Subject: firefighting vehicle for ammunition depots

Hello,

We are a small firm that builds special vehicles to order. A depot operator wants an armoured firefighting vehicle on tracks, and we expect to sell about five a year, one customer at a time. When a store burns, shells go off for hours and ordinary engines cannot get near. This vehicle must clear its own way, lifting up to 2 t of rubble at once, and fight the fire from close by.

It should carry 25 t of water and foam agent. We want at least 80 litres a second from one aimed jet, reaching 80 m, over 80 degrees to each side and up to 60 degrees, with the water system rated at 10 bar. It must also draw from ponds. A crew of three sits protected from splinters, or one operator does everything by radio from 3 km; if the link drops for a second, the vehicle must stop. Expect heat, mud and hard frost.

Fully laden it has to climb 20 degrees, reach 40 km/h on a road, press on the ground with no more than 125 kPa and clear 350 mm. Empty, it may weigh 40 t, for our transporter. The station bay takes 10.5 m by 4.0 m by 4.8 m, aerials up.

Depots fill by DN80 hoses. Four DN150 suction hoses, 4 m long with M180 x 6 threads, must travel on board. Electrics are 24 V.

Our build cost should stay under 1.8 million euros each. We are platers and welders with a few machine tools: our cutting table takes 3 m, and we cannot grind gear teeth.

Regards,
Purchasing

## Design

**Sixty tonnes on soft ground**

I expect about 35 t of vehicle round 25 t of liquid, so I size everything for 60 t, or 589 kN. Ground pressure sets the length. On shoes 496 mm wide, six wheels at 880 mm pitch put 4.4 m of each track down: 589 / (2 x 0.496 x 4.4) = 135 kPa, over the limit. Seven wheels give 5.28 m and 112 kPa. The chain is a stock tank chain, 580 wide over its connectors, bought complete. At five vehicles a year, dies for our own links would never pay.

Each wheel carries 42 kN on a 360 mm arm that droops 25 degrees, so the arm's pivot holds 42 x 0.36 x cos 25 = 14 kN m. Hydropneumatic struts would free the hull's floor and let the tank reach lower, for about 1 m³ more water. But that means fourteen costly units per vehicle, and the cost aim decides against them. I use torsion bars, 52.5 mm thick and 2.18 m long, anchored in the opposite hull side. The right-hand stations therefore lie 130 mm ahead of the left. At the bump stop a bar is twisted 66 degrees: 79,000 x 26.25 x 1.15 / 2,000 gives about 1,200 MPa. Only hardened spring steel that has been preset stands that, and the shop must preset and mark each bar, left or right, one by one. That takes more than 1,200 x 28,400 mm³, or 34 kN m, far too much for hand levers, so it must be done in a guarded hydraulic rig.

The arms are 51 mm plate with turned pivots and spindles welded to it, all in 42CrMo4 and preheated. Seventy a year do not pay for a forging die. The wheels are pairs of cast aluminium discs with bonded tyres, their rims drafted 1 degree for the mould.

**Finding room for the water**

The bars need only the space between the belly at 430 and the floors above them at about 640. Between the cab and the pump room I let the tank drop into the hull as a well. Above the hull the section is 5.7 m² over 4.02 m, or 22.9 m³; the well adds 1.92 x 2.62 x 0.485 = 2.4 m³. A tank without the well would have to stand some 180 mm taller. The station would allow it, but the weight would sit higher on slopes. Baffles at four stations and a centre wall break the surge, and a 0.5 m³ trough under the roof holds the foam agent.

Hull and cab are flat plate, cut and welded, with no plate longer than the 3 m table. I choose 450 HB wear steel, 38 mm at the hull's sides and nose and 16 mm round the cab, with 13 mm doors. It comes from ordinary stock and costs less than certified armour. Inner structure is S355.

**Power at the stern**

Full of water on 20 degrees, with 8 per cent rolling resistance, the tracks must pull 589 x (0.342 + 0.075) = 246 kN. A 618 kW V12 turns two bought seven-speed side transmissions. In first gear each sprocket gets 43 kN m on a 0.314 m radius, 274 kN together. In top gear, 5.454 to 1, the gearing allows about 60 km/h.

The engine lies across the hull. Lengthways it needs some 700 mm more bay. That still fits the station, but it hangs the stern far behind the last wheel and asks for a bevel drive. Crosswise, I have to bridge 855 mm from the crankshaft to the sprocket axis. One gear pair would need a wheel 1 m across, so four gears of module 6 do it, 50, 50, 50 and 35 teeth. Their pitch line runs at 31 m/s, which calls for hardened, ground flanks. The shop hobs them with 0.1 mm left on each flank, and they go out for grinding.

**Water at the front**

A monitor on the tank roof would have the shorter pipe, but dipped 10 degrees it would first wet the ground some 14 m ahead. In front of the cab that falls to about 10 m. The price is a pressurised DN100 riser inside the cab.

The pump's 320 mm impeller runs at 2,700 rpm, a rim speed of 45 m/s; half of density times speed squared is 1.0 MPa. I allow a fifth of that for seven elbows and the pipes. With 8 bar left the jet leaves at 40 m/s, and the 53 mm nozzle passes 0.0022 x 40 = 88 l/s. That is 88 kW of water, and the take-off gives 170 kW.

The jet pushes back with up to 4.5 kN. I fold the pipe so that its line crosses both axes, and the drives then see only friction and weight. Each has a 150 W worm gearmotor rated at 400 N m on the axis, and the worm holds it without a brake. The moving parts, an estimated 60 kg at 0.25 m, ask about 150 N m.

For ponds, a DN150 line runs from a capped inlet at the stern to a tee ahead of the pump. Valves, engine, transmissions, dampers, cylinders and most controllers are bought. The pump, with its cast bronze casing and impeller, and the firefighting controller are our own.

**Clearing the way**

A straight blade heaps rubble in front of itself, so I use a V with wings swept 30 degrees. Two cylinders, 100 bore with 56 rods, lift it by pulling: 5,390 mm² x 16 MPa = 86 kN each, on a lever of at least 0.45 m, or 78 kN m. Two tonnes right at the point, at most 1.83 m out, ask 36 kN m, and the blade itself an estimated 10.

**Cables, assembly and service**

The harness leaves the cab through a sealed slot and runs aft between the torsion bars and the well, with a slack loop at the monitor. Hoses to the blade run forward under the well and out through the nose. The hull is welded with its pivot housings, then the body goes on and is leak-tested and painted. Bars, arms and wheels follow, then the pump, slid in from the engine bay, then engine, transmissions and tracks. The skirts unbolt for the running gear, and the track tensioners come out through covers in the nose. The monitor is welded bare, and its seals and bearings go in afterwards.

**Against the brief**

- 25 t of liquid: met, with little to spare. Brim-full, less its baffles and pipes, the tank holds about 25.2 m³. With its roof 80 mm lower the weight would sit slightly lower too, but it would hold only 24.4 m³. The structure is laid out for the full 25 t.
- 80 l/s and 80 m at 10 bar: 88 l/s by estimate; both to be tested. For the 10 bar rating our pump casing still needs a strength sum and a proof test.
- Jet arc: met, 90 degrees each side and 70 up, against 80 and 60.
- Ponds: the line and primer are there; flow to be tested, since DN150 and four bends cost suction. At 88 l/s the water runs at 4.8 m/s there, so the possible lift must be worked out first.
- Crew of three: met, with three seats. Radio at 3 km and the stop, set for 0.5 s after loss: to be tested.
- Splinters: to be tested. The 24 mm windscreens are the weak point, so 13 mm steel covers are bolted over them and the crew drives by camera; the pictures' delay is to be tested. Shutters like the side windows' find no room here: folded down they would strike the monitor and the lamp hoods, folded up they would hide the cameras. For road runs the covers, 32 kg each, are unbolted, and M12 x 25 bolts then hold the bezels. If the cameras fail near the fire, the crew sees out only by opening a hatch or door, so at the worst moments the vehicle should still be driven by radio. This stays open until a periscope, which isn't in the model yet, gives a covered view.
- Rubble, 2 t: the force is there, 46 kN m needed against 78; how much stays on the sloping wings is to be tested.
- 20 degrees: met where the ground grips by 0.45: at the engine's torque peak 306 kN, less about a tenth for fan and generator, against 246. 40 km/h: met; at 5 per cent resistance it takes 330 kW.
- Ground pressure: met as an average, 112 kPa against 125, and 122 fully laden if the empty vehicle came to 40 t. Clearance: met between the tracks, 402 mm against 350, where the transmission seats are the lowest place. Not shown under the blade's ends: one degree more twist in the bars takes 6 of their 355 mm at full lift. The laden ride height must be calculated, and the end plates cut higher if it falls short. The blade's end plates are cut away to 145 mm at their lower rear corners; 55 mm lower, these would rise only to 305 mm: 305 + 55 x cos 25 = 355 mm.
- Empty mass: 35 t estimated, to be weighed.
- Station: met, about 9.6 m of 10.5 with the blade at its longest, 3.57 m of 4.0 over the handles, 4.29 m of 4.8 to the long whip.
- DN80 filling and 24 V: met. Two DN80 inlets at the stern fill the tank, the suction inlet has the M180 x 6 thread, and four roof tubes leave 4,014 mm for each suction hose. Whether the couplings fit that length and the 222 mm bore is a question to the buyer.
- Frost: pump and belly have drain plugs, but tank and spray lines have no heating yet; their cooling time is to be reckoned, then tested. Mud: pivots and hubs are sealed; to be tested. Heat: ten spray nozzles wet the body; to be tested.
- Cost: not costed; prices and hours must be totalled against the 1.8 million euros before release. The bought drive line and chain, torsion bars and stock plate serve it.

I accept some awkward work: bars preset one by one, gears sent out, and room only for a ratchet over the bolts of the monitor's slewing joint. The skirts also stand about 30 mm outside the blade's ends, so a tight gap will scrape them. To clear the vehicle's own way, the blade must still grow by 50 mm a side. A damper comes off only together with its arm. Full pull on one corner of the blade would bring pivot ears of 25 mm to yield. They are 38 mm thick, which takes a third off their stress, but hard pushes still belong near the middle. That leaves 10 mm beside the nose covers, so the ears' feet are bevelled on the side away from the push arm, and their welds stand out by 6 mm at most.

Reversing at rated pull, 137 kN a track, loads each idler with 274 kN, and the outer bush of its crank with 274 x 481 / 128 = 1,030 kN. A housing wall of 17 mm, or 9,240 mm², would yield there: the shear peaks at 2 x 1,030,000 / 9,240 = 223 MPa, and S355 stands 205. Outside the hull the wall is therefore 36 mm, or 21,700 mm², which brings the peak down to 95 MPa. Inside, the tensioners leave room for only 17 mm, and the inner bush's 756 kN takes that to 164 MPa, or 183 at the engine's torque peak; the housings have to be tested.

design.py (build123d, millimetres) builds the pieces and their assembly, and ends with product, the parts list, where each made piece names the folder of its shop programs. Its other words: bodies: what moves as one, the first standing still; joins: how the copies of a body hold; joints: a tree, each at 0 in the pose drawn; stops: copies that meet at the end of a range; loops: pins that close a linkage; couples: gears, screws, belts and cables; rolls: how it runs on the floor; cables: drawn only; order: each copy with the way it comes from, and how far; show: about six seconds of the product at work; along: threaded on before the wire is fixed; carries: the load of its use; yearly: how many are made in a year; spec: the ratings, loads, sizes and flows of such a product; drives: what moves each axis; tools: tool points with their payload. Part 1 of 6:

FILE: design.py
"""Armoured tracked firefighting vehicle. x runs to the rear, y to the vehicle's right, z up; the origin lies on the ground under the fourth left wheel."""
import math
from contextlib import contextmanager

from build123d import *


# ---- stock plate
T3, T5, T6, T8, T10, T13, T16, T19, T25, T32, T38, T51 = 3.04, 4.76, 6.35, 7.94, 9.53, 12.7, 15.88, 19.05, 25.4, 31.75, 38.1, 50.8
CLEAR = {8: 9, 12: 13.5, 16: 17.5, 20: 22, 24: 25}  # clearance holes
HEADS = {6: (10, 4), 8: (13, 5.3), 12: (18, 7.5), 16: (24, 10), 20: (30, 12.5), 24: (36, 15)}  # ISO 4017: across flats, height
WHEEL_BOLT, WASHER = (20, 110, 46), (21, 37, 3)  # ISO 4014: size, length, thread; ISO 7089
PRESS, BUSH_PRESS, N7, WELD_GAP = 0.04, 0.09, 0.03, 0.2  # PRESS locates what is then welded; N7: how far a bearing's seat lies under its size
GASKET_GAP, SEAL_GAP = 1.25, 4  # a 1.5 gasket is squeezed 17 per cent, a 6 foam strip 33
SIDES = (-1, 1)
SIDE = {-1: "left", 1: "right"}

# ---- hull; a "u" is a distance from the centre plane
HULL_U, BELLY_Z, HULL_TOP = 1000, 430, 1130
HULL_IN = HULL_U - T38
GLACIS_TOP, NOSE, NOSE_FOOT, STERN_FOOT, STERN_TOP = (-3660, HULL_TOP), (-3960, 900), (-3360, BELLY_Z), (3560, BELLY_Z), (3760, HULL_TOP)
HULL_SEAMS = (-1700, 1000)  # plates are pieced to suit a 3 m table
FLOOR_PLATES, WELL_PLATES = 5, 3
BED_Z, WELL_END = 645, 345  # beds and tank well lie over the torsion bars
PUMP_BED, ENGINE_BED, ENGINE_BED_Z = (1250, 1620), (2150, 2650), 639
NOSE_HATCH, NOSE_OPENING, NOSE_COVER = (275, 725), (400, 210), (490, 300)  # up the lower nose and u; the tensioners pass here
NOSE_BOLTS = [(x, y) for x in (-225, -75, 75, 225) for y in (-130, 130)]
NOSE_HOOK, STERN_HOOK, TOW_EYE, TOW_EYE_U, SHACKLE = (590, 250), (570, 700), (3800, 1020), 620, (32, 38, 230)  # hooks: along their plate, u; SHACKLE: bar, pin, length

# ---- running gear
TRACK_U, TRACK_W, LINKS = 1400, 580, 94
SHOE_PITCH, CONNECTOR_PITCH, SHOE_W, SHOE_TOP, GROUSER = 96, 68, 496, 30, 50
HORN_W, HORN_H, PIN_D, CONNECTOR_R, CONNECTOR_W, CONNECTOR_PLAY = 69, 100, 30, 26, 36, 0.6
WHEEL_D, WHEEL_PITCH, STATIONS, STAGGER = 670, 880, 7, 130
WHEEL_Z = WHEEL_D / 2 + SHOE_TOP + GROUSER
RIM_D, RIM_IN, RIM_OUT, DISC_WEB, DISC_T, DISC_SEAT_D = 624, 35, 205, 48, 40, 330  # a 23 mm tread is the thickest that the mould cures
ARM_L, ARM_W, ARM_DROOP, ARM_RANGE, ARM_U = 360, 150, 25, (-9, 41), 1120
PIVOT_Z = WHEEL_Z + ARM_L * math.sin(math.radians(ARM_DROOP))
JOURNAL_D, HOUSING_D, HOUSING_BORE, HOUSING_U, HOUSING_L, BUSH_L, BUSH_FLANGE, COLLAR_L = 100, 138, 110, 884, 198, 55, 7.5, 30
JOURNAL_PLAY, WELD_BEVEL, PIVOT_BORE = 0.2, 12, 73.025  # JOURNAL_PLAY: before the bushes are pressed in
ARM_COLLAR, PIVOT_SEALS, PIVOT_SEAL_W, SEAL_ROOM, GREASE_Z = 125, (150, 210), 12, 22, 134  # PIVOT_SEALS: outside, of a road arm and an idler crank
BAR_D, BAR_HEAD, BAR_END, BAR_CONE, SPLINE, ANCHOR_D, ANCHOR_L = 52.5, 69.6, 60, 40, (2, 33), 90, 60  # SPLINE: module, teeth
ANCHOR_U = HULL_U + 11  # an anchor stands out of both faces of the hull side and is welded to both
BAR_L = ANCHOR_U + ARM_U + T51
SPINDLE_ROOT, SPINDLE_L, INNER_BEARING_U, OUTER_BEARING_U, TAPER_T = 80, 383, 1300, 1450, 32.5
HUB_U, HUB_L, HUB_D, HUB_FLANGE_D, HUB_FLANGE_T, WHEEL_BOLTS, CAP_BOLTS = 1276, 230, 196, 284, 25, (120, 8), (89, 4)
DAMPED, DAMPER_ARM, DAMPER_TOP, DAMPER_U, DAMPER_CLOSED, DAMPER_ROOT = (0, 1, 6), 190, (120, 1040), 1066, 410, 80
STOP_H = 60
ROLLER_D, ROLLER_Z, ROLLER_U, ROLLER_W, ROLLER_CORE, ROLLER_BEARINGS = 200, 920, 1215, 140, 170, (1230, 1315)
IDLER_D, CRANK_PIVOT, CRANK_THROW, CRANK_SWING, WORM_OFFSET = 560, (-3384, 764), 60, 90, 125
DISC_WALLS = {RIM_D: (68, 32, 8), IDLER_D: (DISC_WEB, 18, 10)}  # by rim: where the dish's floor meets it, its root and the radius between them
CRANK_W, CRANK_JOURNAL, CRANK_HOUSING_D, CRANK_BORE, CRANK_BUSH_L, CRANK_COLLAR, IDLER_ROOT = 200, 140, 190, 156, 70, 180, 125  # they bear twice a sprocket's pull in reverse
CRANK_END, CRANK_END_D, CRANK_FLATS, TENSIONER_PCD, TENSIONER_ANGLES = 70, 120, 96, 300, (15, 40, 140, 165)
SPROCKET, TEETH, PIN_CIRCLE, TOOTH_TIP = (3250, 720), 12, 314.14, 350
DRUM_D, DRUM_WALL, RING_OFFSET, RING_BOLTS, FLANGE_D, WEB_BOLTS = 323.85, 25.4, 255, (232, TEETH), 520, (98, 12)
UNIT_D, UNIT_L, UNIT_U, UNIT_DRUM, UNIT_BOLTS = 635, 920, 760, 520, (292, 12)  # side transmission

# ---- body
BODY_U, FLOOR_Z = 1720, HULL_TOP + T13
WALL_U, FENDER_U = BODY_U - T16, 975
CAB_X, TANK_FRONT, TANK_REAR, TAIL_X, FENDER_END = -3680, -2290, 1760, 3870, 3950
KNUCKLE, FRONT_RAKE, BROW_Z, BROW_END, CAB_ROOF_Z = (-4460, 1490), 18, 2610, -3500, 2725
SHOULDER_Z, SLOPE, TANK_ROOF_Z, DECK_Z, SKIRT_Z, LEDGE_Z = 2245, 38, 2920, 1990, 1000, 1205
TANK_L = TANK_REAR - TANK_FRONT
TANK_CENTRE_U, CAB_CENTRE_U, BAFFLES, BAFFLE_TOP = 700, 500, 4, 2620
FOAM = (640, 1300, 600)  # length, width and depth of the foam compartment
HATCH_HINGE, HATCH, HATCH_R, LAP, HINGE_GAP, HINGE_Y, HINGE_H = (-2560, 560), (560, 560), 120, 30, 30, 200, 31  # roof hatches
SEAM, JAMB_LAP, JAMB_RIM, STRIP = 3, 25, 16, (16, 4.5)  # round a flush leaf: its gap, the jamb inside and outside the opening, the foam strip
BARREL_D, BARREL_L, BARREL_H, BARREL_SWING = 20, 100, 11, 135  # the small hinges
DOOR_HINGE, DOOR, DOOR_HINGES, DOOR_LATCH = (-3572, 1740), (650, 930, 40), (-160, 280), (565, -330)  # the middle of the hinged edge; opening; from there
LOCKER_HINGE, LOCKER, LOCKER_HINGES, LOCK_INSET = (-2885, 1770), (570, 400, 15), (-135, 135), 46
LOCKER_ROOM, FUEL_FLAP = (586, 416, 280), (260, 240, 30)
PANE, FRAME, WINDOW_BOLTS = (760, 280), (860, 380), [(x, y) for x in (-400, 0, 400) for y in (-167, 167)]
WINDSCREEN_Z, WINDSCREEN_U, SHUTTER, SHUTTER_SIZE, CATCH_AT = 2420, 970, (-3550, 270), (880, 410), (462, 130)
LAMP, HOOD_Z, STEP_RAIL, FRONT_SPRAY = (1350, 2000), 2160, (1250, 1640), (760, 2150)
CAMERAS_ON_BROW, AERIALS, BEACONS = [(330, -900), (330, 0), (330, 900)], [(-2600, -1050), (-3230, 0), (-3160, -1050)], [(-3380, 1000), (-2850, 1080)]
RAIL_U, RAIL_Z, RAIL_X, RAIL_POSTS, RAIL_D, POST_TUBE = 1260, 2870, (-3980, -2380), (-3400, -2900), 31.75, (25.4, 3.175)
FILLERS, VENT_X, GAUGE_X, ROOF_CAMERA_X, NECK_D, NECK_WALL, NECK_H = (-1820, -1330, -750), -80, 255, 1640, 323.85, 6.35, 110
CASE_D, CASE_WALL, CASE_RISE, CASE_ROWS, SADDLE_INSET, FOOT_OUT, FOOT_RISE = 228.6, 3.175, 135, (360, 600), 270, 100, 28
SADDLES = (TANK_FRONT + SADDLE_INSET, TANK_FRONT + TANK_L / 2 + 30, TANK_REAR - SADDLE_INSET)  # the middle one stands clear of the slopes' seam
SPRAY_Z, HANDLES, HANDLE_Z = 1940, (2080, 2580, 3080, 3580), 1720
ROPE_D, ROPE_EYE, ROPE_PEGS, ROPE_Z, ROPE_HOOKS, ROPE_CREST = 22, 28, (-1690, 1500), 1425, (-1150, 1000), 1462
ROPE_SAGS = [(-1500, 1375), (-75, 1375), (1320, 1365)]  # its lowest points, between pegs and hooks
EXHAUST, EXHAUST_H = (2115, 2690), 120
SKIRT_BOLT_Z, SKIRT_OFF, TANK_SKIRT_BOLTS, STEP_BAR = 1170, 40, (-850, 0, 850), 38  # the skirts unbolt, for the tracks, rollers and transmissions
STEP_BOLTS, FRONT_SKIRT_BOLTS, REAR_SKIRT_BOLTS = ([(x, SKIRT_BOLT_Z) for x in row] for row in ((-3540, -3365, -3185, -3010), (-2680, -2350), (1820, 2040, 2780, 3130, 3480, 3830)))
BOX_TUBE, STEPS_X, STEPS_Z, LADDER_U, LADDER_OFF, LADDER_Z, RUNGS, STANDOFFS = 38.1, (-3540, -3010), (580, 880, 1180), 280, 90, (2020, 2960), (2120, 2370, 2620, 2870), (2210, 2620)
BEAM, DECK_BOLTS_Y, BEAM_U, BEAM_BOLT_U, LOUVRE, LOUVRE_PITCH = (50.8, 76.2, 9.525), (120, 850, 1580), WALL_U - 2, WALL_U - 40, (20, 760), 34
DECK_L = (TAIL_X - TANK_REAR) / 2
BEAMS = (TANK_REAR + BEAM[0] / 2, TANK_REAR + DECK_L - BEAM[0] / 2, TANK_REAR + DECK_L + BEAM[0] / 2, TAIL_X - T16 - BEAM[0] / 2)
FLAP, FLAP_BOLTS, FLAP_ROWS, FLAP_STRIP = 580, (-230, 0, 230), (-105, -400), 50
STERN_ROW_Z, STERN_LEDGE, LEDGE_GUSSETS = 1245, (130, 1200, 1355), (780, 1180)  # STERN_LEDGE: depth, u, z; the fittings stand in a row under it
TAIL_LAMP, FILL_INLET, TAIL_FITTING, TAIL_SPRAY = ((u, STERN_ROW_Z) for u in (1450, 1080, 150, 1620))

# ---- blade; its own sizes stand with the edge on the ground, x from the pivot
BLADE_PIVOT, BLADE_LIFT, BLADE_RANGE, BLADE_POINT, SWEEP, BLADE_U = (-3750, 620), 10.5, (-10.5, 14.5), -1726, 30, 1720  # BLADE_RANGE: down to level ground; the rams' stroke reaches 7.5 degrees further, into hollows
FACE_START, FACE_FLAT, FACE_R, FACE_ARC, EDGE_DROP = 55, 190, 1300, 30, 40
SHELVES, SHELF_BACK, PUSH_U, ROD_EYE, ANCHOR_EYE = (330, 640), -640, 500, (-862, 844), (-3830, 1090)
ROD_LUG_W, ROD_LUG_NECK, ROD_LUG_HEEL = 110, 60, (210, 20)  # ROD_LUG_NECK: below the eye; ROD_LUG_HEEL: behind the eye, and its height
EDGE_START, EDGE_BOLTS = 29, [(200 + 165 * k, 100) for k in range(11)]
RAM_CLOSED, RAM_STROKE, RAM_PORTS = 600, 300, (110, 465)

# ---- power train, pump and pipes
MODULE, GEAR_TEETH, PINION_TEETH, GEAR_W, GEAR_Z, TRAIN_SLOPE, ENGINE_FACE = 6, 50, 35, 70, 28, 16, 575
FLANK_STOCK = 0.1  # left by the hob: the train's four gears go out, hardened, to have their flanks ground to ISO 1328 grade 6, with tip relief
TRAIN = [MODULE * GEAR_TEETH * k for k in range(3)] + [MODULE * (2.5 * GEAR_TEETH + PINION_TEETH / 2)]
CRANKSHAFT = (SPROCKET[0] - TRAIN[3] * math.cos(math.radians(TRAIN_SLOPE)), SPROCKET[1] + TRAIN[3] * math.sin(math.radians(TRAIN_SLOPE)))
BAND_R, BAND_T, BAND_W, TRAIN_R, ENGINE_BOLTS, FLANGE_UNIT_BOLTS = 175, 9.525, 101.6, 212, (85, 6), (80, 4)
TRAIN_BOLTS = [(x, s * 194) for x in (0, 285, 570, TRAIN[3]) for s in SIDES] + [(-194, 0), (TRAIN[3] + 194, 0)]
ENGINE_FEET, PTO_PAD, PTO_BOLTS = [(x, y) for x in (-190, 190) for y in (-890, 530)], 250, [(x, y) for x in (-95, 95) for y in (-95, 95)]
KEYS = {25: (8, 7, 4, 3.3), 45: (14, 9, 5.5, 3.8), 70: (20, 12, 7.5, 4.9)}  # DIN 6885 by shaft: width, height, depth in shaft and hub
KEY_L = {45: 56, 70: 63}
CASE_FOOT, CASE_FOOT_U, CASE_FOOT_BOLTS, OIL_PLUGS = (200, 550), 515, (-70, 70), [(150, -150), (TRAIN[3] + 105, 75), (TRAIN[3] + 40, 150)]  # foot: length, height; plugs: fill, level, drain
OIL_PORTS, OIL_ELBOW_H = [(250, -130), (TRAIN[3] - 50, 120)], 25  # feed from the cooler, and return at the oil's level: at the pinion's lowest teeth, under the shaft's holes
CIRCLIPS = {40: (37.5, 1.75, 6, 4.4, 2.5, 5.6), 50: (47, 2, 6.9, 5.1, 2.5, 6.3), 60: (57, 2, 7.4, 5.8, 2.5, 6.3), 120: (116, 4, 11, 11, 3.5, 9.8)}  # DIN 471 by shaft: groove, thickness, lug, width, hole, gap
PUMP_X, PUMP_Y, PUMP_Z, CASING_R, LOBE_R, CASING_WALL, CASING_DEPTH, CASING_BACK, CASING_BOSS = 1060, 330, 850, 190, 85, 30, 80, 18, 110
CASING_BORE, LEAD_IN_L, LEAD_IN_ANGLE, LEAD_IN_R = 110, 4, 20, 1  # the O-ring's lead-in to ISO 3601-2, both edges rounded
IMPELLER_D, VANES, PUMP_BOLTS, PUMP_CAP_BOLTS, PUMP_FOOT, PUMP_FOOT_BOLTS = 320, 6, (92, 6), (65, 4), 240, [(x, y) for x in (-40, 50) for y in (-150, 150)]
DRIVE_SQUARE, BALANCE_HOLES, VOLUTE_OFFSET, FOAM_PORT = 36, (58, VANES), -12, 55
SPRAY_PORT = (-CASING_R - CASING_WALL - 2, VOLUTE_OFFSET, 50)
DRAIN_PORT = (0, VOLUTE_OFFSET - SPRAY_PORT[0], SPRAY_PORT[2])
DN50, DN100, DN150, DN200 = (60.3, 2.9), (114.3, 6.35), (165.1, 6.35), (215.9, 7.938)  # pipe: outside, wall
ELBOW_R, REDUCER_L, RISER_X, RISER_JOINT, FEED_Z, VALVE_X, VALVE_L, SOCKET = 101.6, 140, -3550, 1030, 1575, (810, 930), 120, 45
FLANGE_L, MONITOR_BOLTS = 30, (90, 8)  # DN100 PN16
TEE, BEND_R, SPOOL_L, PIPE_GAP = (178, 168), 152.4, 85, 4  # suction line from the stern, DN150; TEE: from its middle to the ends and the branch
TEE_X, TANK_VALVE_X = VALVE_X[1] - TEE[0], tuple(x - 2 * TEE[0] for x in VALVE_X)
LINE_Y, LINE_RISE_X, LINE_REST_X, LINE_END_X = PUMP_Y + TEE[1] + 2 * SPOOL_L + PIPE_GAP + BEND_R, 2890, 2400, 3690
SUCTION_INLET, SUCTION_FLANGE, SUCTION_BOLTS, SUCTION_NECK = (460, PUMP_Z + 2 * BEND_R + SPOOL_L), (280, 190), (236, 120), 100  # u on the left, z

# ---- monitor
MONITOR_X, LOOP_LEAN, ELEVATION, SLEW_RANGE, ELEVATION_RANGE = -4740, 30, 40, (-90, 90), (-10, 70)
SWIVEL_L, SWIVEL_TOP, SWIVEL_GEAR_Z, SWIVEL_BOLTS, SWIVEL_GEAR_BOLTS = 143, 76, 96, (100, 6), (77, 6)
SWIVEL_MODULE, SWIVEL_TEETH, SWIVEL_PINION_TEETH, GEARMOTOR_BOLTS = 4, 68, 18, [(x, y) for x in (-32, 32) for y in (-48, 48)]
SWIVEL_CENTRES = SWIVEL_MODULE * (SWIVEL_TEETH + SWIVEL_PINION_TEETH) / 2
GEARMOTOR_SHOULDER, GEARMOTOR_SEAT_L, GEARMOTOR_TAP, PINION_WASHER_D = SWIVEL_GEAR_Z - SWIVEL_TOP, 25, (8, 19), 36  # GEARMOTOR_TAP: the shaft's centre hole, DIN 332 D, thread and depth
GEARMOTOR_TIP = GEARMOTOR_SHOULDER + GEARMOTOR_SEAT_L
GUARD_X, GUARD_U, GUARD_H, GUARD_T, GUARD_BOLTS = (130, SWIVEL_CENTRES + 52), 66, 48, 1.52, [(SWIVEL_CENTRES, s * 81) for s in SIDES]
NOZZLE_L, NOZZLE_BORE, PLATFORM_Z, PLATFORM_X, PLATFORM_U = 195, 53, 1495, -4930, 300

# ---- equipment: where it stands (x, y)
SEATS, SEAT_FEET = [(-2950, 0), (-3230, -580), (-3230, 580)], (340, 300)
BATTERIES, BATTERY_FEET = [(-2430, y) for y in (-1050, -350, 350, 1050)], (0, 620)
AIR_UNIT, AIR_FEET = (-2760, 1150), (220, 440)
DESK_Z, DESK_X, DESK_WAY_X, DESK_U, PANELS, DISPLAY, CAB_STOP, BOX_FEET = 1850, -3800, -4230, 1100, [(-3950, -580), (-3950, 580)], (-4050, 0), (-3870, 290), (180, 330)
SHELF_Z, SHELF_D, SHELF_U = 1560, 300, 1400
BOXES = {name: (TANK_FRONT - SHELF_D / 2, y) for name, y in (("Fuse box", -1100), ("Main controller", -660), ("Drive controller", -220), ("Fire controller", 220), ("Video encoder", 660), ("Radio", 1100))}
BOX_HEIGHTS = {"Fuse box": 200, "Main controller": 110, "Drive controller": 130, "Video encoder": 80, "Radio": 150, "Control panel": 70, "Display": 40}
BOARD, BOARD_HOLES, STANDOFF_H, HOOD = (120, 180), [(x, y) for x in (-54, 54) for y in (-84, 0, 84)], 10, (150, 240, 70)
SUPPLY_PLUG, BUS_PLUG, OUTPUT_PLUG, MOTOR_PLUGS, PLUG_H = (-42.4, 22), (-50, -25.6), (-28.2, -78), [(-28.5, 80), (28.5, 80)], 12  # their middles on the board
FUEL_TANK, FUEL_TANKS, FUEL_FEET, PICK_UP = (780, 520, 520), [(2300, 1420), (3330, 1420), (3330, -1420)], (830, 440), (-250, 120)
RADIATOR, RADIATOR_FEET, FAN_Z, FAN_FEET, AIR_CLEANER, CLEANER_FEET = (3325, 0), (640, 2090), 1700, (740, 740), (1950, -1420), (200, 440)
FAN_DUCT, FAN_HOSES, FUEL_NECK_H, CORE_T = (900, 1720), (30, FAN_Z + 170), 245, 180  # under the deck
CORE, COWL_H, COWL_T, FAN_D = (840, 1920, 30), 150, 3, 700  # the cowl lies between core and fan
HYDRAULICS, HYDRAULICS_FEET, DOSER, SPRAY_VALVE, SMALL_FEET = (1435, -620), (280, 520), (1435, -180), (1435, 660), (0, 220)
FLOOR_WAY, BULKHEAD_WAYS, GLACIS_WAYS, MONITOR_WAY = (-2640, 0), [(-800, 1020), (800, 1020)], [(150, 280), (150, 200)], (130, 1685)  # holes for the harness and hoses
FLOOR_SLOT, DESK_SLOT, FOAM_WAY, GLANDS = (110, 560, 50), (70, 300, 30), (-350, 1020), {7: 28, 25: 40, DN50[0]: 80, 80: 100}  # GLANDS: the wall's hole by what passes
EDGING_T, EDGING_LAP, FLOOR_SEAL_T = 2, 6, 6


# ======================================================================== sketches and solids that the pieces share

def sin(degrees):
    return math.sin(math.radians(degrees))


def cos(degrees):
    return math.cos(math.radians(degrees))


def tan(degrees):
    return math.tan(math.radians(degrees))


def ring_of(pattern, centre=(0, 0)):
    """Points on a bolt circle (radius, count), straddling the X axis."""
    r, count = pattern
    return [(centre[0] + r * cos(360 * (k + 0.5) / count), centre[1] + r * sin(360 * (k + 0.5) / count)) for k in range(count)]


def feet(spread, centre=(0, 0)):
    return sorted({(centre[0] + a * spread[0] / 2, centre[1] + b * spread[1] / 2) for a in SIDES for b in SIDES})


def holes(points, d):
    return [(x, y, d) for x, y in points]


def oblong(x0, x1, y0, y1, r=0):
    return [(x0, y0, r), (x1, y0, r), (x1, y1, r), (x0, y1, r)]


def centred(size, r=0):
    return oblong(-size[0] / 2, size[0] / 2, -size[1] / 2, size[1] / 2, r)


def figure(corners):
    """A polygon through corners (x, y) or (x, y, radius)."""
    points = [c[:2] for c in corners]
    if sum(p[0] * q[1] - p[1] * q[0] for p, q in zip(points, points[1:] + points[:1])) < 0:
        points.reverse()
    with BuildSketch(mode=Mode.PRIVATE) as sketch:
        Polygon(*points, align=None)
        for x, y, r in (c for c in corners if len(c) > 2 and c[2]):
            fillet(sketch.vertices().sort_by_distance((x, y, 0))[0], r)
    return sketch.sketch


def disc(d):
    with BuildSketch(mode=Mode.PRIVATE) as sketch:
        Circle(d / 2)
    return sketch.sketch


def plate(t, outline, bores=(), windows=(), datum=(0, 0)):
    """A flat piece on z = 0. outline: corners or a sketch; bores: (x, y, d); windows: (x, y, length, width, corner radius); datum becomes its origin."""
    shape = figure(outline) if isinstance(outline, list) else outline
    with BuildPart() as part:
        with BuildSketch():
            with Locations((-datum[0], -datum[1])):
                add(shape)
            for d in {b[2] for b in bores}:
                with Locations(*[(x - datum[0], y - datum[1]) for x, y, size in bores if size == d]):
                    Circle(d / 2, mode=Mode.SUBTRACT)
            for x, y, length, width, r in windows:
                with Locations((x - datum[0], y - datum[1])):
                    RectangleRounded(length, width, r, mode=Mode.SUBTRACT)
        extrude(amount=t, dir=(0, 0, 1))
    return part.part


def stepped(z, *lands, inside=False, edge=1):
    """The points (d, z) along a shaft or bore of lands (d, length), its edges chamfered; a press seat has a long lead-in."""
    points, way, beyond = [], -1 if inside else 1, 1e4 if inside else 0
    for k, (d, length) in enumerate(lands):
        near, far = (min(edge, way * (d - other) / 4) for other in (lands[k - 1][0] if k else beyond, lands[k + 1][0] if k + 1 < len(lands) else beyond))
        points += [(d - 2 * way * near, z), (d, z + near)] if near > 0.1 else [(d, z + 3 * (near > 0))]
        z += length
        points += [(d, z - far), (d - 2 * way * far, z)] if far > 0.1 else [(d, z - 3 * (far > 0))]
    return [(round(d, 3), round(z, 3)) for d, z in points]


def bored(z, *lands, edge=1):
    return stepped(z, *lands, inside=True, edge=edge)


def turned(outside, inside=(), grooves=(), bores=(), keyways=(), recesses=(), **machining):
    """A piece of revolution about Z. grooves outside and recesses inside: (d, z0, z1); bores: (x, y, d, z0, z1); keyways: (shaft, z) on its +X side."""
    low, high = outside[0][1], outside[-1][1]
    back = [(0, high), (0, low)] if not inside else [*inside[::-1]] + [(0, inside[0][1]), (0, low)] * (inside[0][1] > low)
    with BuildPart() as part:
        with BuildSketch(Plane.XZ):
            Polygon(*[(d / 2, z) for d, z in (*outside, *back)], align=None)
            for d, z0, z1 in grooves:
                with Locations((d / 2, z0)):
                    Rectangle(20, z1 - z0, align=Align.MIN, mode=Mode.SUBTRACT)
            for d, z0, z1 in recesses:
                with Locations((0, z0)):
                    Rectangle(d / 2, z1 - z0, align=Align.MIN, mode=Mode.SUBTRACT)
        revolve(axis=Axis.Z)
        for x, y, d, z0, z1 in bores:
            with Locations((x, y, (z0 + z1) / 2)):
                Cylinder(d / 2, z1 - z0, mode=Mode.SUBTRACT)
        for shaft, z in keyways:
            with BuildSketch(Plane.YZ.offset(shaft / 2 - KEYS[shaft][2])):
                with Locations((0, z)):
                    SlotOverall(KEY_L[shaft], KEYS[shaft][0], rotation=90)
            extrude(amount=15, mode=Mode.SUBTRACT)
    return part.part


def along(points, d, z0, z1):
    return [(x, y, d, z0, z1) for x, y in points]


def pipe(size, length, cross=()):
    """A length of tube along Z; cross: (z, d) holes through its +X wall."""
    with BuildPart() as part:
        with BuildSketch():
            Circle(size[0] / 2)
            Circle(size[0] / 2 - size[1], mode=Mode.SUBTRACT)
        extrude(amount=length)
        for z, d in cross:
            with Locations((size[0] / 2, 0, z)):
                Cylinder(d / 2, size[0] / 2, rotation=(0, 90, 0), mode=Mode.SUBTRACT)
    return part.part


def box_tube(w, h, wall, length, bores=()):
    """Rectangular tube along Z; bores: (wall, z, d), wall 1 on +Y and -1 on -Y."""
    with BuildPart() as part:
        with BuildSketch():
            RectangleRounded(w, h, 1.5 * wall)
            RectangleRounded(w - 2 * wall, h - 2 * wall, wall / 2, mode=Mode.SUBTRACT)
        extrude(amount=length)
        for e, z, d in bores:
            with Locations((0, e * h / 2, z)):
                Cylinder(d / 2, 2 * wall + 2, rotation=(90, 0, 0), mode=Mode.SUBTRACT)
    return part.part


def bent_rod(corners, d, radius, wall=None):
    with BuildPart() as part:
        with BuildLine() as path:
            FilletPolyline(*corners, radius=radius)
        with BuildSketch(Plane(origin=corners[0], z_dir=Vector(*corners[1]) - Vector(*corners[0]))):
            Circle(d / 2)
            if wall:
                Circle(d / 2 - wall, mode=Mode.SUBTRACT)
        sweep(path=path.wire())
    return part.part


def offset_line(line, amounts):
    """The corners of a polyline whose legs are each moved to their left by their amount."""
    legs = [(Vector(*b) - Vector(*a)).normalized() for a, b in zip(line, line[1:])]
    moved = [Vector(*a) + Vector(-u.Y, u.X) * t for a, u, t in zip(line, legs, amounts)]
    meets = [p + u * ((q - p).cross(v).Z / u.cross(v).Z) for p, u, q, v in zip(moved, legs, moved[1:], legs[1:])]
    return [(p.X, p.Y) for p in (moved[0], *meets, Vector(*line[-1]) + Vector(-legs[-1].Y, legs[-1].X) * amounts[-1])]


def folded(line, t, radius, length, bores=(), across=()):
    """Sheet whose underside follows line (x, z), along Y, with radius inside each bend; bores: (x, y, z, d), upright; across: the same, along X."""
    top = offset_line(line, [t] * (len(line) - 1))
    lefts = [(Vector(*b) - Vector(*a)).cross(Vector(*c) - Vector(*b)).Z > 0 for a, b, c in zip(line, line[1:], line[2:])]
    under = [line[0], *[(*p, radius + t * left) for p, left in zip(line[1:], lefts)], line[-1]]
    over = [top[0], *[(*p, radius + t * (not left)) for p, left in zip(top[1:], lefts)], top[-1]]
    section = figure(under + over[::-1])
    with BuildPart() as part:
        with BuildSketch(Plane.XZ):
            add(section)
        extrude(amount=length / 2, both=True)
        for points, turn in ((bores, 0), (across, 90)):
            for x, y, z, d in points:
                with Locations((x, y, z)):
                    Cylinder(d / 2, 2 * t + 2, rotation=(0, turn, 0), mode=Mode.SUBTRACT)
    return part.part


def tooth_half(module, teeth, r):
    """Half the angle that a tooth takes at radius r, in radians."""
    pitch, base = module * teeth / 2, module * teeth / 2 * cos(20)
    roll = lambda r: math.sqrt(max(r * r / base / base - 1, 0)) - math.acos(min(base / r, 1))
    return (math.pi / 2 - 0.05) / teeth + roll(pitch) - roll(r)


def gear(module, teeth, width, hollow=(), keyed=None, bores=()):
    """A spur gear on z = 0 with a tooth on +X: 20 degree involute, backlash 0.05 module. hollow: the bore's profile."""
    pitch = module * teeth / 2
    tip, root = pitch + module, pitch - 1.25 * module
    half = lambda r: tooth_half(module, teeth, r)
    at = lambda r, a: (r * math.cos(a), r * math.sin(a))
    corner = 0.22 * module  # the hob's tip radius, which generates the root fillet
    sunk = 1.25 * module - corner
    inset = (math.pi / 4 + 0.025) * module - sunk * tan(20) - corner / cos(20)
    fillet_points = []
    for angle in (0, 25, 45, 58, 66, 70):
        x, y = sunk * tan(angle) + corner * sin(angle), pitch - sunk - corner * cos(angle)
        fillet_points.append((math.hypot(x, y), math.pi / teeth - math.atan2(x, y) + (sunk * tan(angle) - inset) / pitch))
    (foot, _), heel = fillet_points[-1], fillet_points[0][1]
    flank = [fillet_points[-1]] + [(r, half(r)) for r in (foot + (tip - foot) * k / 4 for k in range(1, 5))]
    with BuildPart() as part:
        with BuildSketch():
            with BuildLine():
                for k in range(teeth):
                    a, step = 2 * math.pi * k / teeth, 2 * math.pi / teeth
                    for way in SIDES:
                        for curve in (fillet_points, flank):
                            Spline(*[at(r, a + way * angle) for r, angle in curve])
                    ThreePointArc(at(tip, a - half(tip)), at(tip, a), at(tip, a + half(tip)))
                    ThreePointArc(at(root, a + heel), at(root, a + step / 2), at(root, a + step - heel))
            make_face()
            for x, y, d in bores:
                with Locations((x, y)):
                    Circle(d / 2, mode=Mode.SUBTRACT)
        extrude(amount=width, dir=(0, 0, 1))
        if hollow:
            with BuildSketch(Plane.XZ):
                Polygon((0, 0), *[(d / 2, z) for d, z in hollow], (0, width), align=None)
            revolve(axis=Axis.Z, mode=Mode.SUBTRACT)
        if keyed:
            Box(keyed / 2 + KEYS[keyed][3], KEYS[keyed][0], 3 * width, align=(Align.MIN, Align.CENTER, Align.CENTER), mode=Mode.SUBTRACT)
    return part.part


UP = (Align.CENTER, Align.CENTER, Align.MIN)


def flatted(part, across, z0, z1, faces):
    """A shaft with two or four flats between z0 and z1."""
    with BuildPart() as shaft:
        add(part)
        with Locations((0, 0, z0)), PolarLocations(across / 2, faces):
            Box(across, 2 * across, z1 - z0, align=(Align.MIN, Align.CENTER, Align.MIN), mode=Mode.SUBTRACT)
    return shaft.part


def block(x0, x1, y0, y1, z0, z1):
    return Solid.make_box(x1 - x0, y1 - y0, z1 - z0, Plane((x0, y0, z0)))


def barrel(start, end, d):
    way = Vector(end) - Vector(start)
    return Solid.make_cylinder(d / 2, way.length, Plane(origin=start, z_dir=way))


def unit(solids, hollows=()):
    """The outside of a bought unit: plain solids, less its holes."""
    with BuildPart() as part:
        add(list(solids))
        if hollows:
            add(list(hollows), mode=Mode.SUBTRACT)
    return part.part


def case(x0, x1, y0, y1, z0, z1, r):
    """A box with rounded upright edges."""
    box = block(x0, x1, y0, y1, z0, z1)
    return box.fillet(r, box.edges().filter_by(Axis.Z))


def posts(points, d, z0, z1):
    return [barrel((x, y, z0), (x, y, z1), d) for x, y in points]


def key_bar(shaft, z0, z1, play=0):
    """A key that stands in a bought shaft, or with play the way for one in a bought hub."""
    w, h, sunk, proud = KEYS[shaft]
    return block(0, shaft / 2 + (proud if play else h - sunk), -w / 2, w / 2, z0, z1)


# ======================================================================== hull

HULL_LINE = [STERN_TOP, STERN_FOOT, NOSE_FOOT, NOSE, GLACIS_TOP]
HULL_INSIDE = offset_line(HULL_LINE, [-T25, -T19, -T38, -T38])  # the plates meet at their inner edges and leave a vee for the weld
STERN_LINE = (tuple(Vector(*HULL_INSIDE[1]) + (Vector(*HULL_INSIDE[0]) - Vector(*HULL_INSIDE[1])) * ((HULL_TOP - HULL_INSIDE[1][1]) / (HULL_INSIDE[0][1] - HULL_INSIDE[1][1])))[:2], HULL_INSIDE[1])
FLOOR_L = (HULL_INSIDE[1][0] - HULL_INSIDE[2][0]) / FLOOR_PLATES
BELLY_DRAIN = ((HULL_INSIDE[1][0] - PUMP_X - DRAIN_PORT[2]) % FLOOR_L, PUMP_Y)  # in each floor plate; a key reaches the pump's drain through the second
WELL_L, WELL_Z = (WELL_END + T13 - TANK_FRONT) / WELL_PLATES, BED_Z + T13
TENSIONER_BOLTS = [(TENSIONER_PCD / 2 * cos(a), s * TENSIONER_PCD / 2 * sin(a)) for a in TENSIONER_ANGLES for s in SIDES]  # up, along


def wheel_x(s, k):
    return (k - STATIONS // 2) * WHEEL_PITCH - STAGGER * (s > 0)


def pivot_x(s, k):
    return wheel_x(s, k) - ARM_L * cos(ARM_DROOP)


def roller_x(s, k):
    return wheel_x(s, k) + WHEEL_PITCH / 2


def hull_side(s, part):
    x0, x1 = (NOSE[0], *HULL_SEAMS, STERN_TOP[0])[part:part + 2]
    outline = [[NOSE_FOOT, (x1, BELLY_Z), (x1, HULL_TOP), GLACIS_TOP, NOSE], oblong(x0, x1, BELLY_Z, HULL_TOP), [(x0, BELLY_Z), STERN_FOOT, STERN_TOP, (x0, HULL_TOP)]][part]
    bores = [(pivot_x(s, k), PIVOT_Z, HOUSING_D + WELD_GAP) for k in range(STATIONS)] + [(pivot_x(-s, k), PIVOT_Z, ANCHOR_D + WELD_GAP) for k in range(STATIONS)]
    bores += [(roller_x(s, k), ROLLER_Z, SPINDLE_ROOT + WELD_GAP) for k in range(STATIONS - 1)] + [(pivot_x(s, k) + DAMPER_TOP[0], DAMPER_TOP[1], 60 + WELD_GAP) for k in DAMPED]
    bores += [(*CRANK_PIVOT, CRANK_HOUSING_D + WELD_GAP), (*SPROCKET, UNIT_DRUM + 2)] + [(CRANK_PIVOT[0] + x, CRANK_PIVOT[1] + z, 20) for z, x in TENSIONER_BOLTS]
    return plate(T38, outline, [b for b in bores if x0 < b[0] < x1], datum=(x0, BELLY_Z))


def make_left_front_hull_side():
    return hull_side(-1, 0)


def make_left_middle_hull_side():
    return hull_side(-1, 1)


def make_left_rear_hull_side():
    return hull_side(-1, 2)


def make_right_front_hull_side():
    return hull_side(1, 0)


def make_right_middle_hull_side():
    return hull_side(1, 1)


def make_right_rear_hull_side():
    return hull_side(1, 2)


def between_sides(t, length, bores=(), datum=(0, 0), windows=()):
    return plate(t, oblong(datum[0], datum[0] + length, -HULL_IN, HULL_IN), bores, windows, datum)


def make_hull_floor():
    return between_sides(T19, FLOOR_L, [(*BELLY_DRAIN, 20)])


def make_lower_nose():
    hatches = [(NOSE_HATCH[0], s * NOSE_HATCH[1]) for s in SIDES]
    return between_sides(T38, math.dist(*HULL_INSIDE[2:4]), [(a + x, b + y, 12) for a, b in hatches for x, y in NOSE_BOLTS], windows=[(*hatch, *NOSE_OPENING, 30) for hatch in hatches])


def make_nose_cover():
    return plate(T25, centred(NOSE_COVER, 20), holes(NOSE_BOLTS, CLEAR[12]))


def make_glacis():
    return between_sides(T38, math.dist(*HULL_INSIDE[3:5]), [(x, s * u, 25) for x, u in GLACIS_WAYS for s in SIDES])


def make_stern_plate():
    return between_sides(T25, math.dist(*STERN_LINE))


def make_well_floor():
    return between_sides(T19, WELL_L)


def make_front_bulkhead():
    return plate(T13, oblong(-HULL_IN, HULL_IN, WELL_Z, HULL_TOP), [(0, PUMP_Z, DN150[0] + WELD_GAP)], datum=(0, WELL_Z))


def make_rear_bulkhead():
    return plate(T13, oblong(-HULL_IN, HULL_IN, WELL_Z, HULL_TOP), [(0, PUMP_Z, DN150[0] + WELD_GAP), (PUMP_Y, PUMP_Z, DN200[0] + WELD_GAP), *holes(BULKHEAD_WAYS, GLANDS[25]), (*FOAM_WAY, GLANDS[DN50[0]])], datum=(0, WELL_Z))


def make_pump_bed():
    bolts = [(PUMP_X + PUMP_FOOT + 20 + x, PUMP_Y + y) for x, y in PUMP_FOOT_BOLTS] + feet(HYDRAULICS_FEET, HYDRAULICS) + feet(SMALL_FEET, DOSER) + feet(SMALL_FEET, SPRAY_VALVE)
    return between_sides(T13, PUMP_BED[1] - PUMP_BED[0], holes(bolts, 12), (PUMP_BED[0], 0))


def make_engine_bed():
    return between_sides(T25, ENGINE_BED[1] - ENGINE_BED[0], [(CRANKSHAFT[0] + x, y, 20) for x, y in ENGINE_FEET], (ENGINE_BED[0], 0))


def make_transmission_seat():
    return plate(T25, disc(UNIT_D), [(0, 0, UNIT_DRUM + 1), *holes(ring_of(UNIT_BOLTS), 20)])


def make_tow_hook():
    return plate(T51, [(-90, 0), (90, 0), (90, 40), (20, 60, 15), (20, 120, 20), (110, 120), (110, 150), (-10, 190, 40), (-70, 130, 40)])


def make_tow_eye():
    return lug(over(TOW_EYE, STERN_TOP, STERN_FOOT)[1], 120, SHACKLE[1] + 1, T38)


def make_bump_stop():
    return plate(T51, [(0, 0), (ARM_U + T51 - HULL_U, 0), (ARM_U + T51 - HULL_U, STOP_H), (0, 2 * STOP_H)])


# ======================================================================== suspension and wheels

def pivot_housing(d, seat, bush, bore, seal, neck=HOUSING_L - SEAL_ROOM):
    """The room between its two bushes holds grease; its head takes the seal. neck: the length up to the thicker head."""
    return dict(outside=stepped(0, (d, neck), (seal + 18, HOUSING_L + SEAL_ROOM - neck)), inside=bored(0, (seat, bush + 3), (bore, HOUSING_L - 2 * bush - 6), (seat, bush + 3), (seal, SEAL_ROOM)), bore=bore)


def pivot_bush(seat, journal, length, flange, bore):
    return dict(outside=stepped(-length, (seat + BUSH_PRESS, length), (flange, BUSH_FLANGE)), inside=bored(-length, (journal, length + BUSH_FLANGE)), bore=bore)


def bevelled(profile):
    """A collar's end is bevelled for the weld that joins it to its arm."""
    d = profile[-2][0]
    return profile[:-2] + [(d, -WELD_BEVEL), (d - 2 * WELD_BEVEL, 0)]


def damper_pin(root):
    return dict(outside=stepped(0, (60, root), (39.9, 58)), grooves=[(37.5, root + 49, root + 51)])


ARM_HOUSING, ARM_BUSH = pivot_housing(HOUSING_D, HOUSING_BORE, BUSH_L, 101.6, PIVOT_SEALS[0]), pivot_bush(HOUSING_BORE, JOURNAL_D, BUSH_L, 134, 95.25)
CRANK_HOUSING, CRANK_BUSH = pivot_housing(CRANK_HOUSING_D, CRANK_BORE, CRANK_BUSH_L, 146.05, PIVOT_SEALS[1], HULL_U - HOUSING_U), pivot_bush(CRANK_BORE, CRANK_JOURNAL, CRANK_BUSH_L, CRANK_COLLAR, 133.35)
JOURNAL_L = ARM_U - COLLAR_L - HOUSING_U + BUSH_FLANGE + 0.5
PIVOT_TUBE = dict(outside=bevelled(stepped(-COLLAR_L - JOURNAL_L, (JOURNAL_D - JOURNAL_PLAY, JOURNAL_L), (ARM_COLLAR, COLLAR_L))), inside=bored(-COLLAR_L - JOURNAL_L, (PIVOT_BORE, JOURNAL_L + COLLAR_L)), bore=PIVOT_BORE)
CRANK_TIP, CRANK_CLAMPS = -COLLAR_L - JOURNAL_L - CRANK_END, [(-60, 0), (-20, -60), (-20, 60)]  # the holes hold the crank on the mill
CRANK_SHAFT = dict(outside=bevelled(stepped(CRANK_TIP, (CRANK_END_D - 0.1, CRANK_END), (CRANK_JOURNAL - JOURNAL_PLAY, JOURNAL_L), (CRANK_COLLAR, COLLAR_L))))
NUT_Z = OUTER_BEARING_U + TAPER_T - ARM_U


def spindle_profile(*root):
    """root: its lands up to the one for the hub's seal."""
    seal = INNER_BEARING_U - ARM_U - sum(length for _, length in root)
    return dict(outside=stepped(0, *root, (110, seal), (90, NUT_Z - 6 - INNER_BEARING_U + ARM_U), (85, SPINDLE_L - NUT_Z + 6), edge=1.5), grooves=[(82, NUT_Z - 6, NUT_Z - 1)], threads=[(85, 2, NUT_Z - 1, SPINDLE_L)])


SPINDLE, IDLER_SPINDLE = spindle_profile((SPINDLE_ROOT + PRESS, T51)), spindle_profile((IDLER_ROOT + PRESS, T51), (IDLER_ROOT + 10, 95))
HUB_NECK, HUB_SEAT = TRACK_U - DISC_T - HUB_FLANGE_T - HUB_U, INNER_BEARING_U + TAPER_T - HUB_U
HUB = dict(outside=stepped(0, (HUB_D, HUB_NECK), (HUB_FLANGE_D, HUB_FLANGE_T), (HUB_D - 0.1, HUB_L - HUB_NECK - HUB_FLANGE_T)),
           inside=bored(0, (160 - N7, HUB_SEAT), (146.05, OUTER_BEARING_U - HUB_U - HUB_SEAT), (160 - N7, HUB_U + HUB_L - OUTER_BEARING_U)), bore=146.05)
HUB_CAP = dict(outside=stepped(-2.5, (159.8, 2.5), (HUB_D, 12))[:-2] + [(HUB_D, 12), (150, 12), (110, 32)])
DAMPER_PIN, ARM_PIN = damper_pin(DAMPER_ROOT), damper_pin(DAMPER_ROOT - T51)
ROLLER_SEAT = ROLLER_BEARINGS[0] - HULL_IN
ROLLER_CLIP = ROLLER_BEARINGS[1] + 20 - HULL_IN
ROLLER_SPINDLE = dict(outside=stepped(0, (SPINDLE_ROOT, ROLLER_SEAT - 25), (60, 25), (50, ROLLER_CLIP - ROLLER_SEAT + 8)), grooves=[(47, ROLLER_CLIP, ROLLER_CLIP + 2.15)])
ROLLER = dict(outside=stepped(0, (ROLLER_CORE, ROLLER_W)), inside=bored(0, (90 - N7, ROLLER_BEARINGS[0] + 20 - ROLLER_U), (82.55, ROLLER_BEARINGS[1] - ROLLER_BEARINGS[0] - 20), (90 - N7, ROLLER_U + ROLLER_W - ROLLER_BEARINGS[1])), bore=82.55)
SPLINE_PILOT = 62
ANCHOR = dict(outside=stepped(0, (ANCHOR_D, ANCHOR_L)), inside=bored(0, (SPLINE_PILOT, ANCHOR_L), edge=0.5))
SPLINE_FLANK = [(r, math.degrees(tooth_half(*SPLINE, r) + 0.12 / r)) for r in (31.6, 33.3, 35.2)]  # radius and half angle, with 0.12 of play
SPLINE_SOCKET = [(r * cos(a), r * sin(a)) for k in range(SPLINE[1]) for e in SIDES for r, half in SPLINE_FLANK[::-e] for a in [360 * k / SPLINE[1] + e * half]]


def make_arm_housing():
    with BuildPart() as housing:
        add(turned(**ARM_HOUSING))
        add(barrel((0, 0, GREASE_Z), (HOUSING_D, 0, GREASE_Z), 8), mode=Mode.SUBTRACT)
    return housing.part


def make_arm_bush():
    return turned(**ARM_BUSH)


def make_pivot_tube():
    return turned(**PIVOT_TUBE)


def make_crank_housing():
    return turned(**CRANK_HOUSING)


def make_crank_bush():
    return turned(**CRANK_BUSH)


def make_crank_shaft():
    return flatted(turned(**CRANK_SHAFT, bores=[(0, 0, 20, CRANK_TIP, CRANK_TIP + 40)]), CRANK_FLATS - 0.1, CRANK_TIP, CRANK_TIP + CRANK_END, 2)


def arm_blank(bores, length=ARM_L, width=ARM_W):
    return plate(T51, oblong(-width / 2, length + width / 2, -width / 2, width / 2, width / 2 - 0.5), bores)


def splined(part, length):
    socket = figure(SPLINE_SOCKET)
    with BuildPart() as hub:
        add(part)
        with BuildSketch():
            add(socket)
        extrude(amount=length, dir=(0, 0, 1), mode=Mode.SUBTRACT)
    return hub.part


def make_road_arm():
    return splined(arm_blank([(ARM_L, 0, SPINDLE_ROOT)]), T51)

def make_idler_crank():
    return arm_blank([(CRANK_THROW, 0, IDLER_ROOT), *holes(CRANK_CLAMPS, 9)], CRANK_THROW, CRANK_W)


def make_wheel_spindle():
    return turned(**SPINDLE)


def make_idler_spindle():
    return turned(**IDLER_SPINDLE)


def bar_forging(stock=0):
    """Its heads are thicker than its body, so that the splines' roots do not weaken it."""
    end = [(BAR_HEAD, -stock), (BAR_HEAD, BAR_END), (BAR_D, BAR_END + BAR_CONE)]
    return turned(end + [(d, BAR_L - z) for d, z in end[::-1]])


def make_torsion_bar():
    # quenched and tempered whole, and preset in its working sense before fitting; twisted 25 degrees under the full vehicle, and 66 at the bump stop
    with BuildPart() as bar:
        add(bar_forging())
        add(gear(*SPLINE, BAR_L), mode=Mode.INTERSECT)
        with Locations((0, 0, 0), (0, 0, BAR_L)):
            Cylinder(10, 70, mode=Mode.SUBTRACT)
    return bar.part


def make_torsion_anchor():
    return splined(turned(ANCHOR["outside"]), ANCHOR_L)


def make_crank_keeper():
    return plate(T8, disc(145), [(0, 0, CLEAR[20])])


def make_keeper_disc():
    return plate(T8, disc(84), [(0, 0, CLEAR[20])])


def make_damper_pin():
    return turned(**DAMPER_PIN)


def make_arm_pin():
    return turned(**ARM_PIN)


def make_wheel_hub():
    return turned(**HUB, bores=along(ring_of(WHEEL_BOLTS), 20, HUB_NECK, HUB_NECK + HUB_FLANGE_T) + along(ring_of(CAP_BOLTS), 8, HUB_L - 18, HUB_L))


def make_hub_cap():
    return turned(**HUB_CAP, bores=along(ring_of(CAP_BOLTS), CLEAR[8], 0, 12))


DISC_PARTING, DISC_STOCK = RIM_IN + 6, 3


def wheel_disc(d, stock=0):
    """A dished wheel half, its joint face on z = 0. With stock on the boss it is the casting, which has no bolt holes."""
    draft, bore, seat = (RIM_OUT - RIM_IN) * tan(1), HUB_D / 2, DISC_SEAT_D / 2
    web, root, blend = DISC_WALLS[d]
    rough = [(bore - stock - 0.5, DISC_T + stock), (bore - stock - 1, DISC_PARTING), (bore - stock, -stock), (seat - 15, -stock)]
    finished = [(seat, DISC_T), (bore, DISC_T), (bore, 0)]
    section = figure((rough if stock else finished) + [(seat - 10, 0), (d / 2 - 75, RIM_IN, 30), (d / 2 - 0.3, RIM_IN), (d / 2, DISC_PARTING), (d / 2 - draft, RIM_OUT), (d / 2 - draft - 10, RIM_OUT),
                                                       (d / 2 - root, web, blend), (seat + 35, DISC_WEB), (seat, DISC_T + DISC_STOCK)])
    with BuildPart() as wheel:
        with BuildSketch(Plane.XZ):
            add(section)
        revolve(axis=Axis.Z)
        if not stock:
            with Locations(*ring_of(WHEEL_BOLTS)):
                Cylinder(CLEAR[20] / 2, 3 * DISC_T, mode=Mode.SUBTRACT)
    return wheel.part


def make_road_wheel_disc():
    return wheel_disc(RIM_D)


IDLER_DRAINS = (228, 8)


def make_idler_wheel_disc():
    with BuildPart() as idler:
        add(wheel_disc(IDLER_D))
        add(posts(ring_of(IDLER_DRAINS), 9, 0, DISC_WEB), mode=Mode.SUBTRACT)
    return idler.part


def make_road_wheel_tyre():
    rim = RIM_D - 2 * (RIM_OUT - RIM_IN) * tan(1)
    return turned([(WHEEL_D - 12, DISC_PARTING), (WHEEL_D, RIM_IN + 14), (WHEEL_D, RIM_OUT - 4), (WHEEL_D - 16, RIM_OUT + 8)], [(RIM_D, DISC_PARTING), (rim, RIM_OUT), (rim - 20, RIM_OUT), (rim - 20, RIM_OUT + 8)])


def make_roller_spindle():
    return turned(**ROLLER_SPINDLE)


def make_return_roller():
    return turned(**ROLLER)


def make_roller_tyre():
    return turned(stepped(2, (ROLLER_D, ROLLER_W - 4), edge=4), [(ROLLER_CORE, 2), (ROLLER_CORE, ROLLER_W - 2)])


# ======================================================================== sprockets and tracks

CONNECTOR_ANGLE = math.degrees(math.asin(CONNECTOR_PITCH / 2 / PIN_CIRCLE))
DRUM_L = 2 * RING_OFFSET


def make_sprocket_drum():
    return pipe((DRUM_D, DRUM_WALL), DRUM_L)


def make_sprocket_web():
    return plate(T25, disc(DRUM_D - 2 * DRUM_WALL - WELD_GAP), [(0, 0, 120.5), *holes(ring_of(WEB_BOLTS), CLEAR[24])])


def make_sprocket_flange():
    return plate(T25, disc(FLANGE_D), [(0, 0, DRUM_D + WELD_GAP), *holes(ring_of(RING_BOLTS), 20)])


def make_sprocket_ring():
    """Each gap seats an end connector; each flank is the arc on which a pin leaves about its neighbour."""
    step, seat = 360 / TEETH, CONNECTOR_R + CONNECTOR_PLAY
    pin = lambda a: Vector(PIN_CIRCLE * cos(a), PIN_CIRCLE * sin(a))
    with BuildPart() as ring:
        with BuildSketch():
            Circle(TOOTH_TIP)
            with BuildSketch(mode=Mode.PRIVATE) as gap:
                with Locations((PIN_CIRCLE * cos(CONNECTOR_ANGLE), 0)):
                    Rectangle(TOOTH_TIP / 3, SHOE_PITCH + CONNECTOR_PITCH - 8, align=(Align.MIN, Align.CENTER))
                with Locations(pin(step - CONNECTOR_ANGLE), pin(CONNECTOR_ANGLE - step)):
                    Circle(SHOE_PITCH - seat + 0.2, mode=Mode.SUBTRACT)
                with Locations((PIN_CIRCLE * cos(CONNECTOR_ANGLE) + CONNECTOR_PLAY, 0)):
                    SlotCenterToCenter(CONNECTOR_PITCH, 2 * seat, rotation=90)
            with PolarLocations(0, TEETH):
                add(gap.sketch, mode=Mode.SUBTRACT)
            Circle(RING_BOLTS[0] - 35, mode=Mode.SUBTRACT)
            with Locations(*ring_of(RING_BOLTS)):
                Circle(CLEAR[20] / 2, mode=Mode.SUBTRACT)
        extrude(amount=T32)
    return ring.part


def track_shoe():
    """Two pin bosses with a grouser under each, the wheel path over them and the guide horn."""
    a, half = SHOE_PITCH / 2, SHOE_W / 2
    right = [(a + 14, SHOE_TOP), (a + 27, 12), (a + 28, 0), (a + 27, -12), (a + 10, -30), (a - 1, -GROUSER), (a - 15, -GROUSER), (a - 25, -18), (a - 28, -1, 8)]
    section = figure(right + [(-x, *rest) for x, *rest in right[::-1]])
    with BuildPart() as shoe:
        with BuildSketch(Plane.XZ):
            add(section)
        extrude(amount=half, both=True)
        with BuildSketch(Plane.YZ):
            Polygon((-half, 0), (5 - half, -60), (half - 5, -60), (half, 0), (half - 5, 60), (5 - half, 60), align=None)
        extrude(amount=SHOE_PITCH, both=True, mode=Mode.INTERSECT)
        for rise, length, width in ((0, 76, HORN_W), (18, 68, HORN_W - 3), (HORN_H, 28, 24)):
            with BuildSketch(Plane.XY.offset(SHOE_TOP + rise)):
                Rectangle(length, width)
        loft(ruled=True)
    return shoe.part


def track_joint():
    """The two end connectors between neighbouring shoes, on the ends of their pins."""
    with BuildPart() as joint:
        with BuildSketch(Plane.XZ.offset(TRACK_W / 2 - CONNECTOR_W - 2), Plane.XZ.offset(2 - TRACK_W / 2)):
            SlotCenterToCenter(CONNECTOR_PITCH, 2 * CONNECTOR_R)
        extrude(amount=CONNECTOR_W)
        add([barrel((e * CONNECTOR_PITCH / 2, s * (SHOE_W / 2 - 10), 0), (e * CONNECTOR_PITCH / 2, s * TRACK_W / 2, 0), PIN_D) for e in SIDES for s in SIDES])
    return joint.part


def track_path(s, idler):
    """The pins' line, clockwise from the sprocket's rearmost point: a function of the way along it, and its length."""
    ends = math.hypot(WHEEL_D / 2 + SHOE_TOP, SHOE_PITCH / 2)
    top = ROLLER_Z + ROLLER_D / 2 + SHOE_TOP
    circles = [(*SPROCKET, PIN_CIRCLE), (wheel_x(s, STATIONS - 1) + 45, GROUSER + ends, ends), (wheel_x(s, 0) - 45, GROUSER + ends, ends),
               (*idler, math.hypot(IDLER_D / 2 + SHOE_TOP, SHOE_PITCH / 2)), (roller_x(s, 0) - 120, top, 0), (roller_x(s, STATIONS - 2) + 120, top, 0), (*SPROCKET, PIN_CIRCLE)]
    normals = [0] + [math.atan2(b[1] - a[1], b[0] - a[0]) + math.acos((a[2] - b[2]) / math.dist(a[:2], b[:2])) for a, b in zip(circles, circles[1:])] + [0]
    on = lambda c, a: (c[0] + c[2] * math.cos(a), c[1] + c[2] * math.sin(a))
    legs = []
    for c, d, a, b in zip(circles, circles[1:] + [None], normals, normals[1:]):
        legs.append((c[2] * ((a - b) % math.tau), lambda t, c=c, a=a: on(c, a - t / c[2])))
        if d:
            legs.append((math.dist(on(c, b), on(d, b)), lambda t, p=on(c, b), b=b: (p[0] + t * math.sin(b), p[1] - t * math.cos(b))))
    total = sum(length for length, _ in legs)

    def point(t):
        t %= total
        for length, leg in legs:
            if t < length:
                return leg(t)
            t -= length

    return point, total


def idler_at(heading):
    return CRANK_PIVOT[0] + CRANK_THROW * cos(heading), CRANK_PIVOT[1] + CRANK_THROW * sin(heading)


def track_pins(s, heading):
    """The pins, from a connector that lies in the sprocket's rearmost gap, and the slack that is left."""
    point, total = track_path(s, idler_at(heading))
    start = t = -PIN_CIRCLE * math.radians(CONNECTOR_ANGLE)
    pins = [point(t)]
    for chord in (CONNECTOR_PITCH, SHOE_PITCH) * LINKS:
        t += chord
        for _ in range(3):
            t += chord - math.dist(pins[-1], point(t))
        pins.append(point(t))
    return pins[:-1], t - start - total


def crank_heading(s):
    """Where the crank takes up the track's slack."""
    a, b = -90, -100
    slack = track_pins(s, a)[1]
    while abs(slack) > 1e-4:
        a, b, slack = b, b - (now := track_pins(s, b)[1]) * (b - a) / (now - slack), now
    return a


CRANK_HEADING = {s: crank_heading(s) for s in SIDES}


def track(s):
    """The closed chain as it lies on that side's wheels."""
    pins = [Vector(x, 0, z) for x, z in track_pins(s, CRANK_HEADING[s])[0]]
    links = [Location(Plane(origin=(a + b) / 2, x_dir=b - a, z_dir=Vector(0, 1, 0).cross(b - a))) for a, b in zip(pins, pins[1:] + pins[:1])]
    joint, shoe = track_joint(), track_shoe()
    return unit([link * solid for k, link in enumerate(links) for solid in (shoe if k % 2 else joint).solids()])


def make_left_track():
    return track(-1)


def make_right_track():
    return track(1)


# ======================================================================== cab

def front_x(z):
    return KNUCKLE[0] + (z - KNUCKLE[1]) * tan(FRONT_RAKE)


def up_front(z):
    return (z - KNUCKLE[1]) / cos(FRONT_RAKE)


def slope_u(z):
    return WALL_U - (z - SHOULDER_Z) * tan(SLOPE)


def up_slope(z):
    return (z - SHOULDER_Z) / cos(SLOPE)


BROW = ((front_x(BROW_Z), BROW_Z), (BROW_END, CAB_ROOF_Z))
CHIN = ((CAB_X, FLOOR_Z), KNUCKLE)
CAB_FLOOR_END = TANK_FRONT + T13
PANE_OPENING = (PANE[0] - 40, PANE[1] - 40)
FLOOR_BOLTS = [p for seat in SEATS for p in feet(SEAT_FEET, seat)] + [p for battery in BATTERIES for p in feet(BATTERY_FEET, battery)] + feet(AIR_FEET, AIR_UNIT)
WORM_WHEEL_Z = HULL_IN - HOUSING_U + BUSH_FLANGE + 0.5
WORM_HOLES = [(CRANK_PIVOT[0] + WORM_OFFSET, s * (HULL_IN - WORM_WHEEL_Z - 40)) for s in SIDES]  # a socket wrench reaches each tensioner from the cab


def make_cab_floor():
    bores = holes([p for p in FLOOR_BOLTS if abs(p[1]) < FENDER_U], 12) + holes(WORM_HOLES, 50) + [(RISER_X, 0, DN100[0] + WELD_GAP)]
    return plate(T13, oblong(CAB_X, CAB_FLOOR_END, -FENDER_U, FENDER_U), bores, [(*FLOOR_WAY, *FLOOR_SLOT)], (CAB_X, 0))
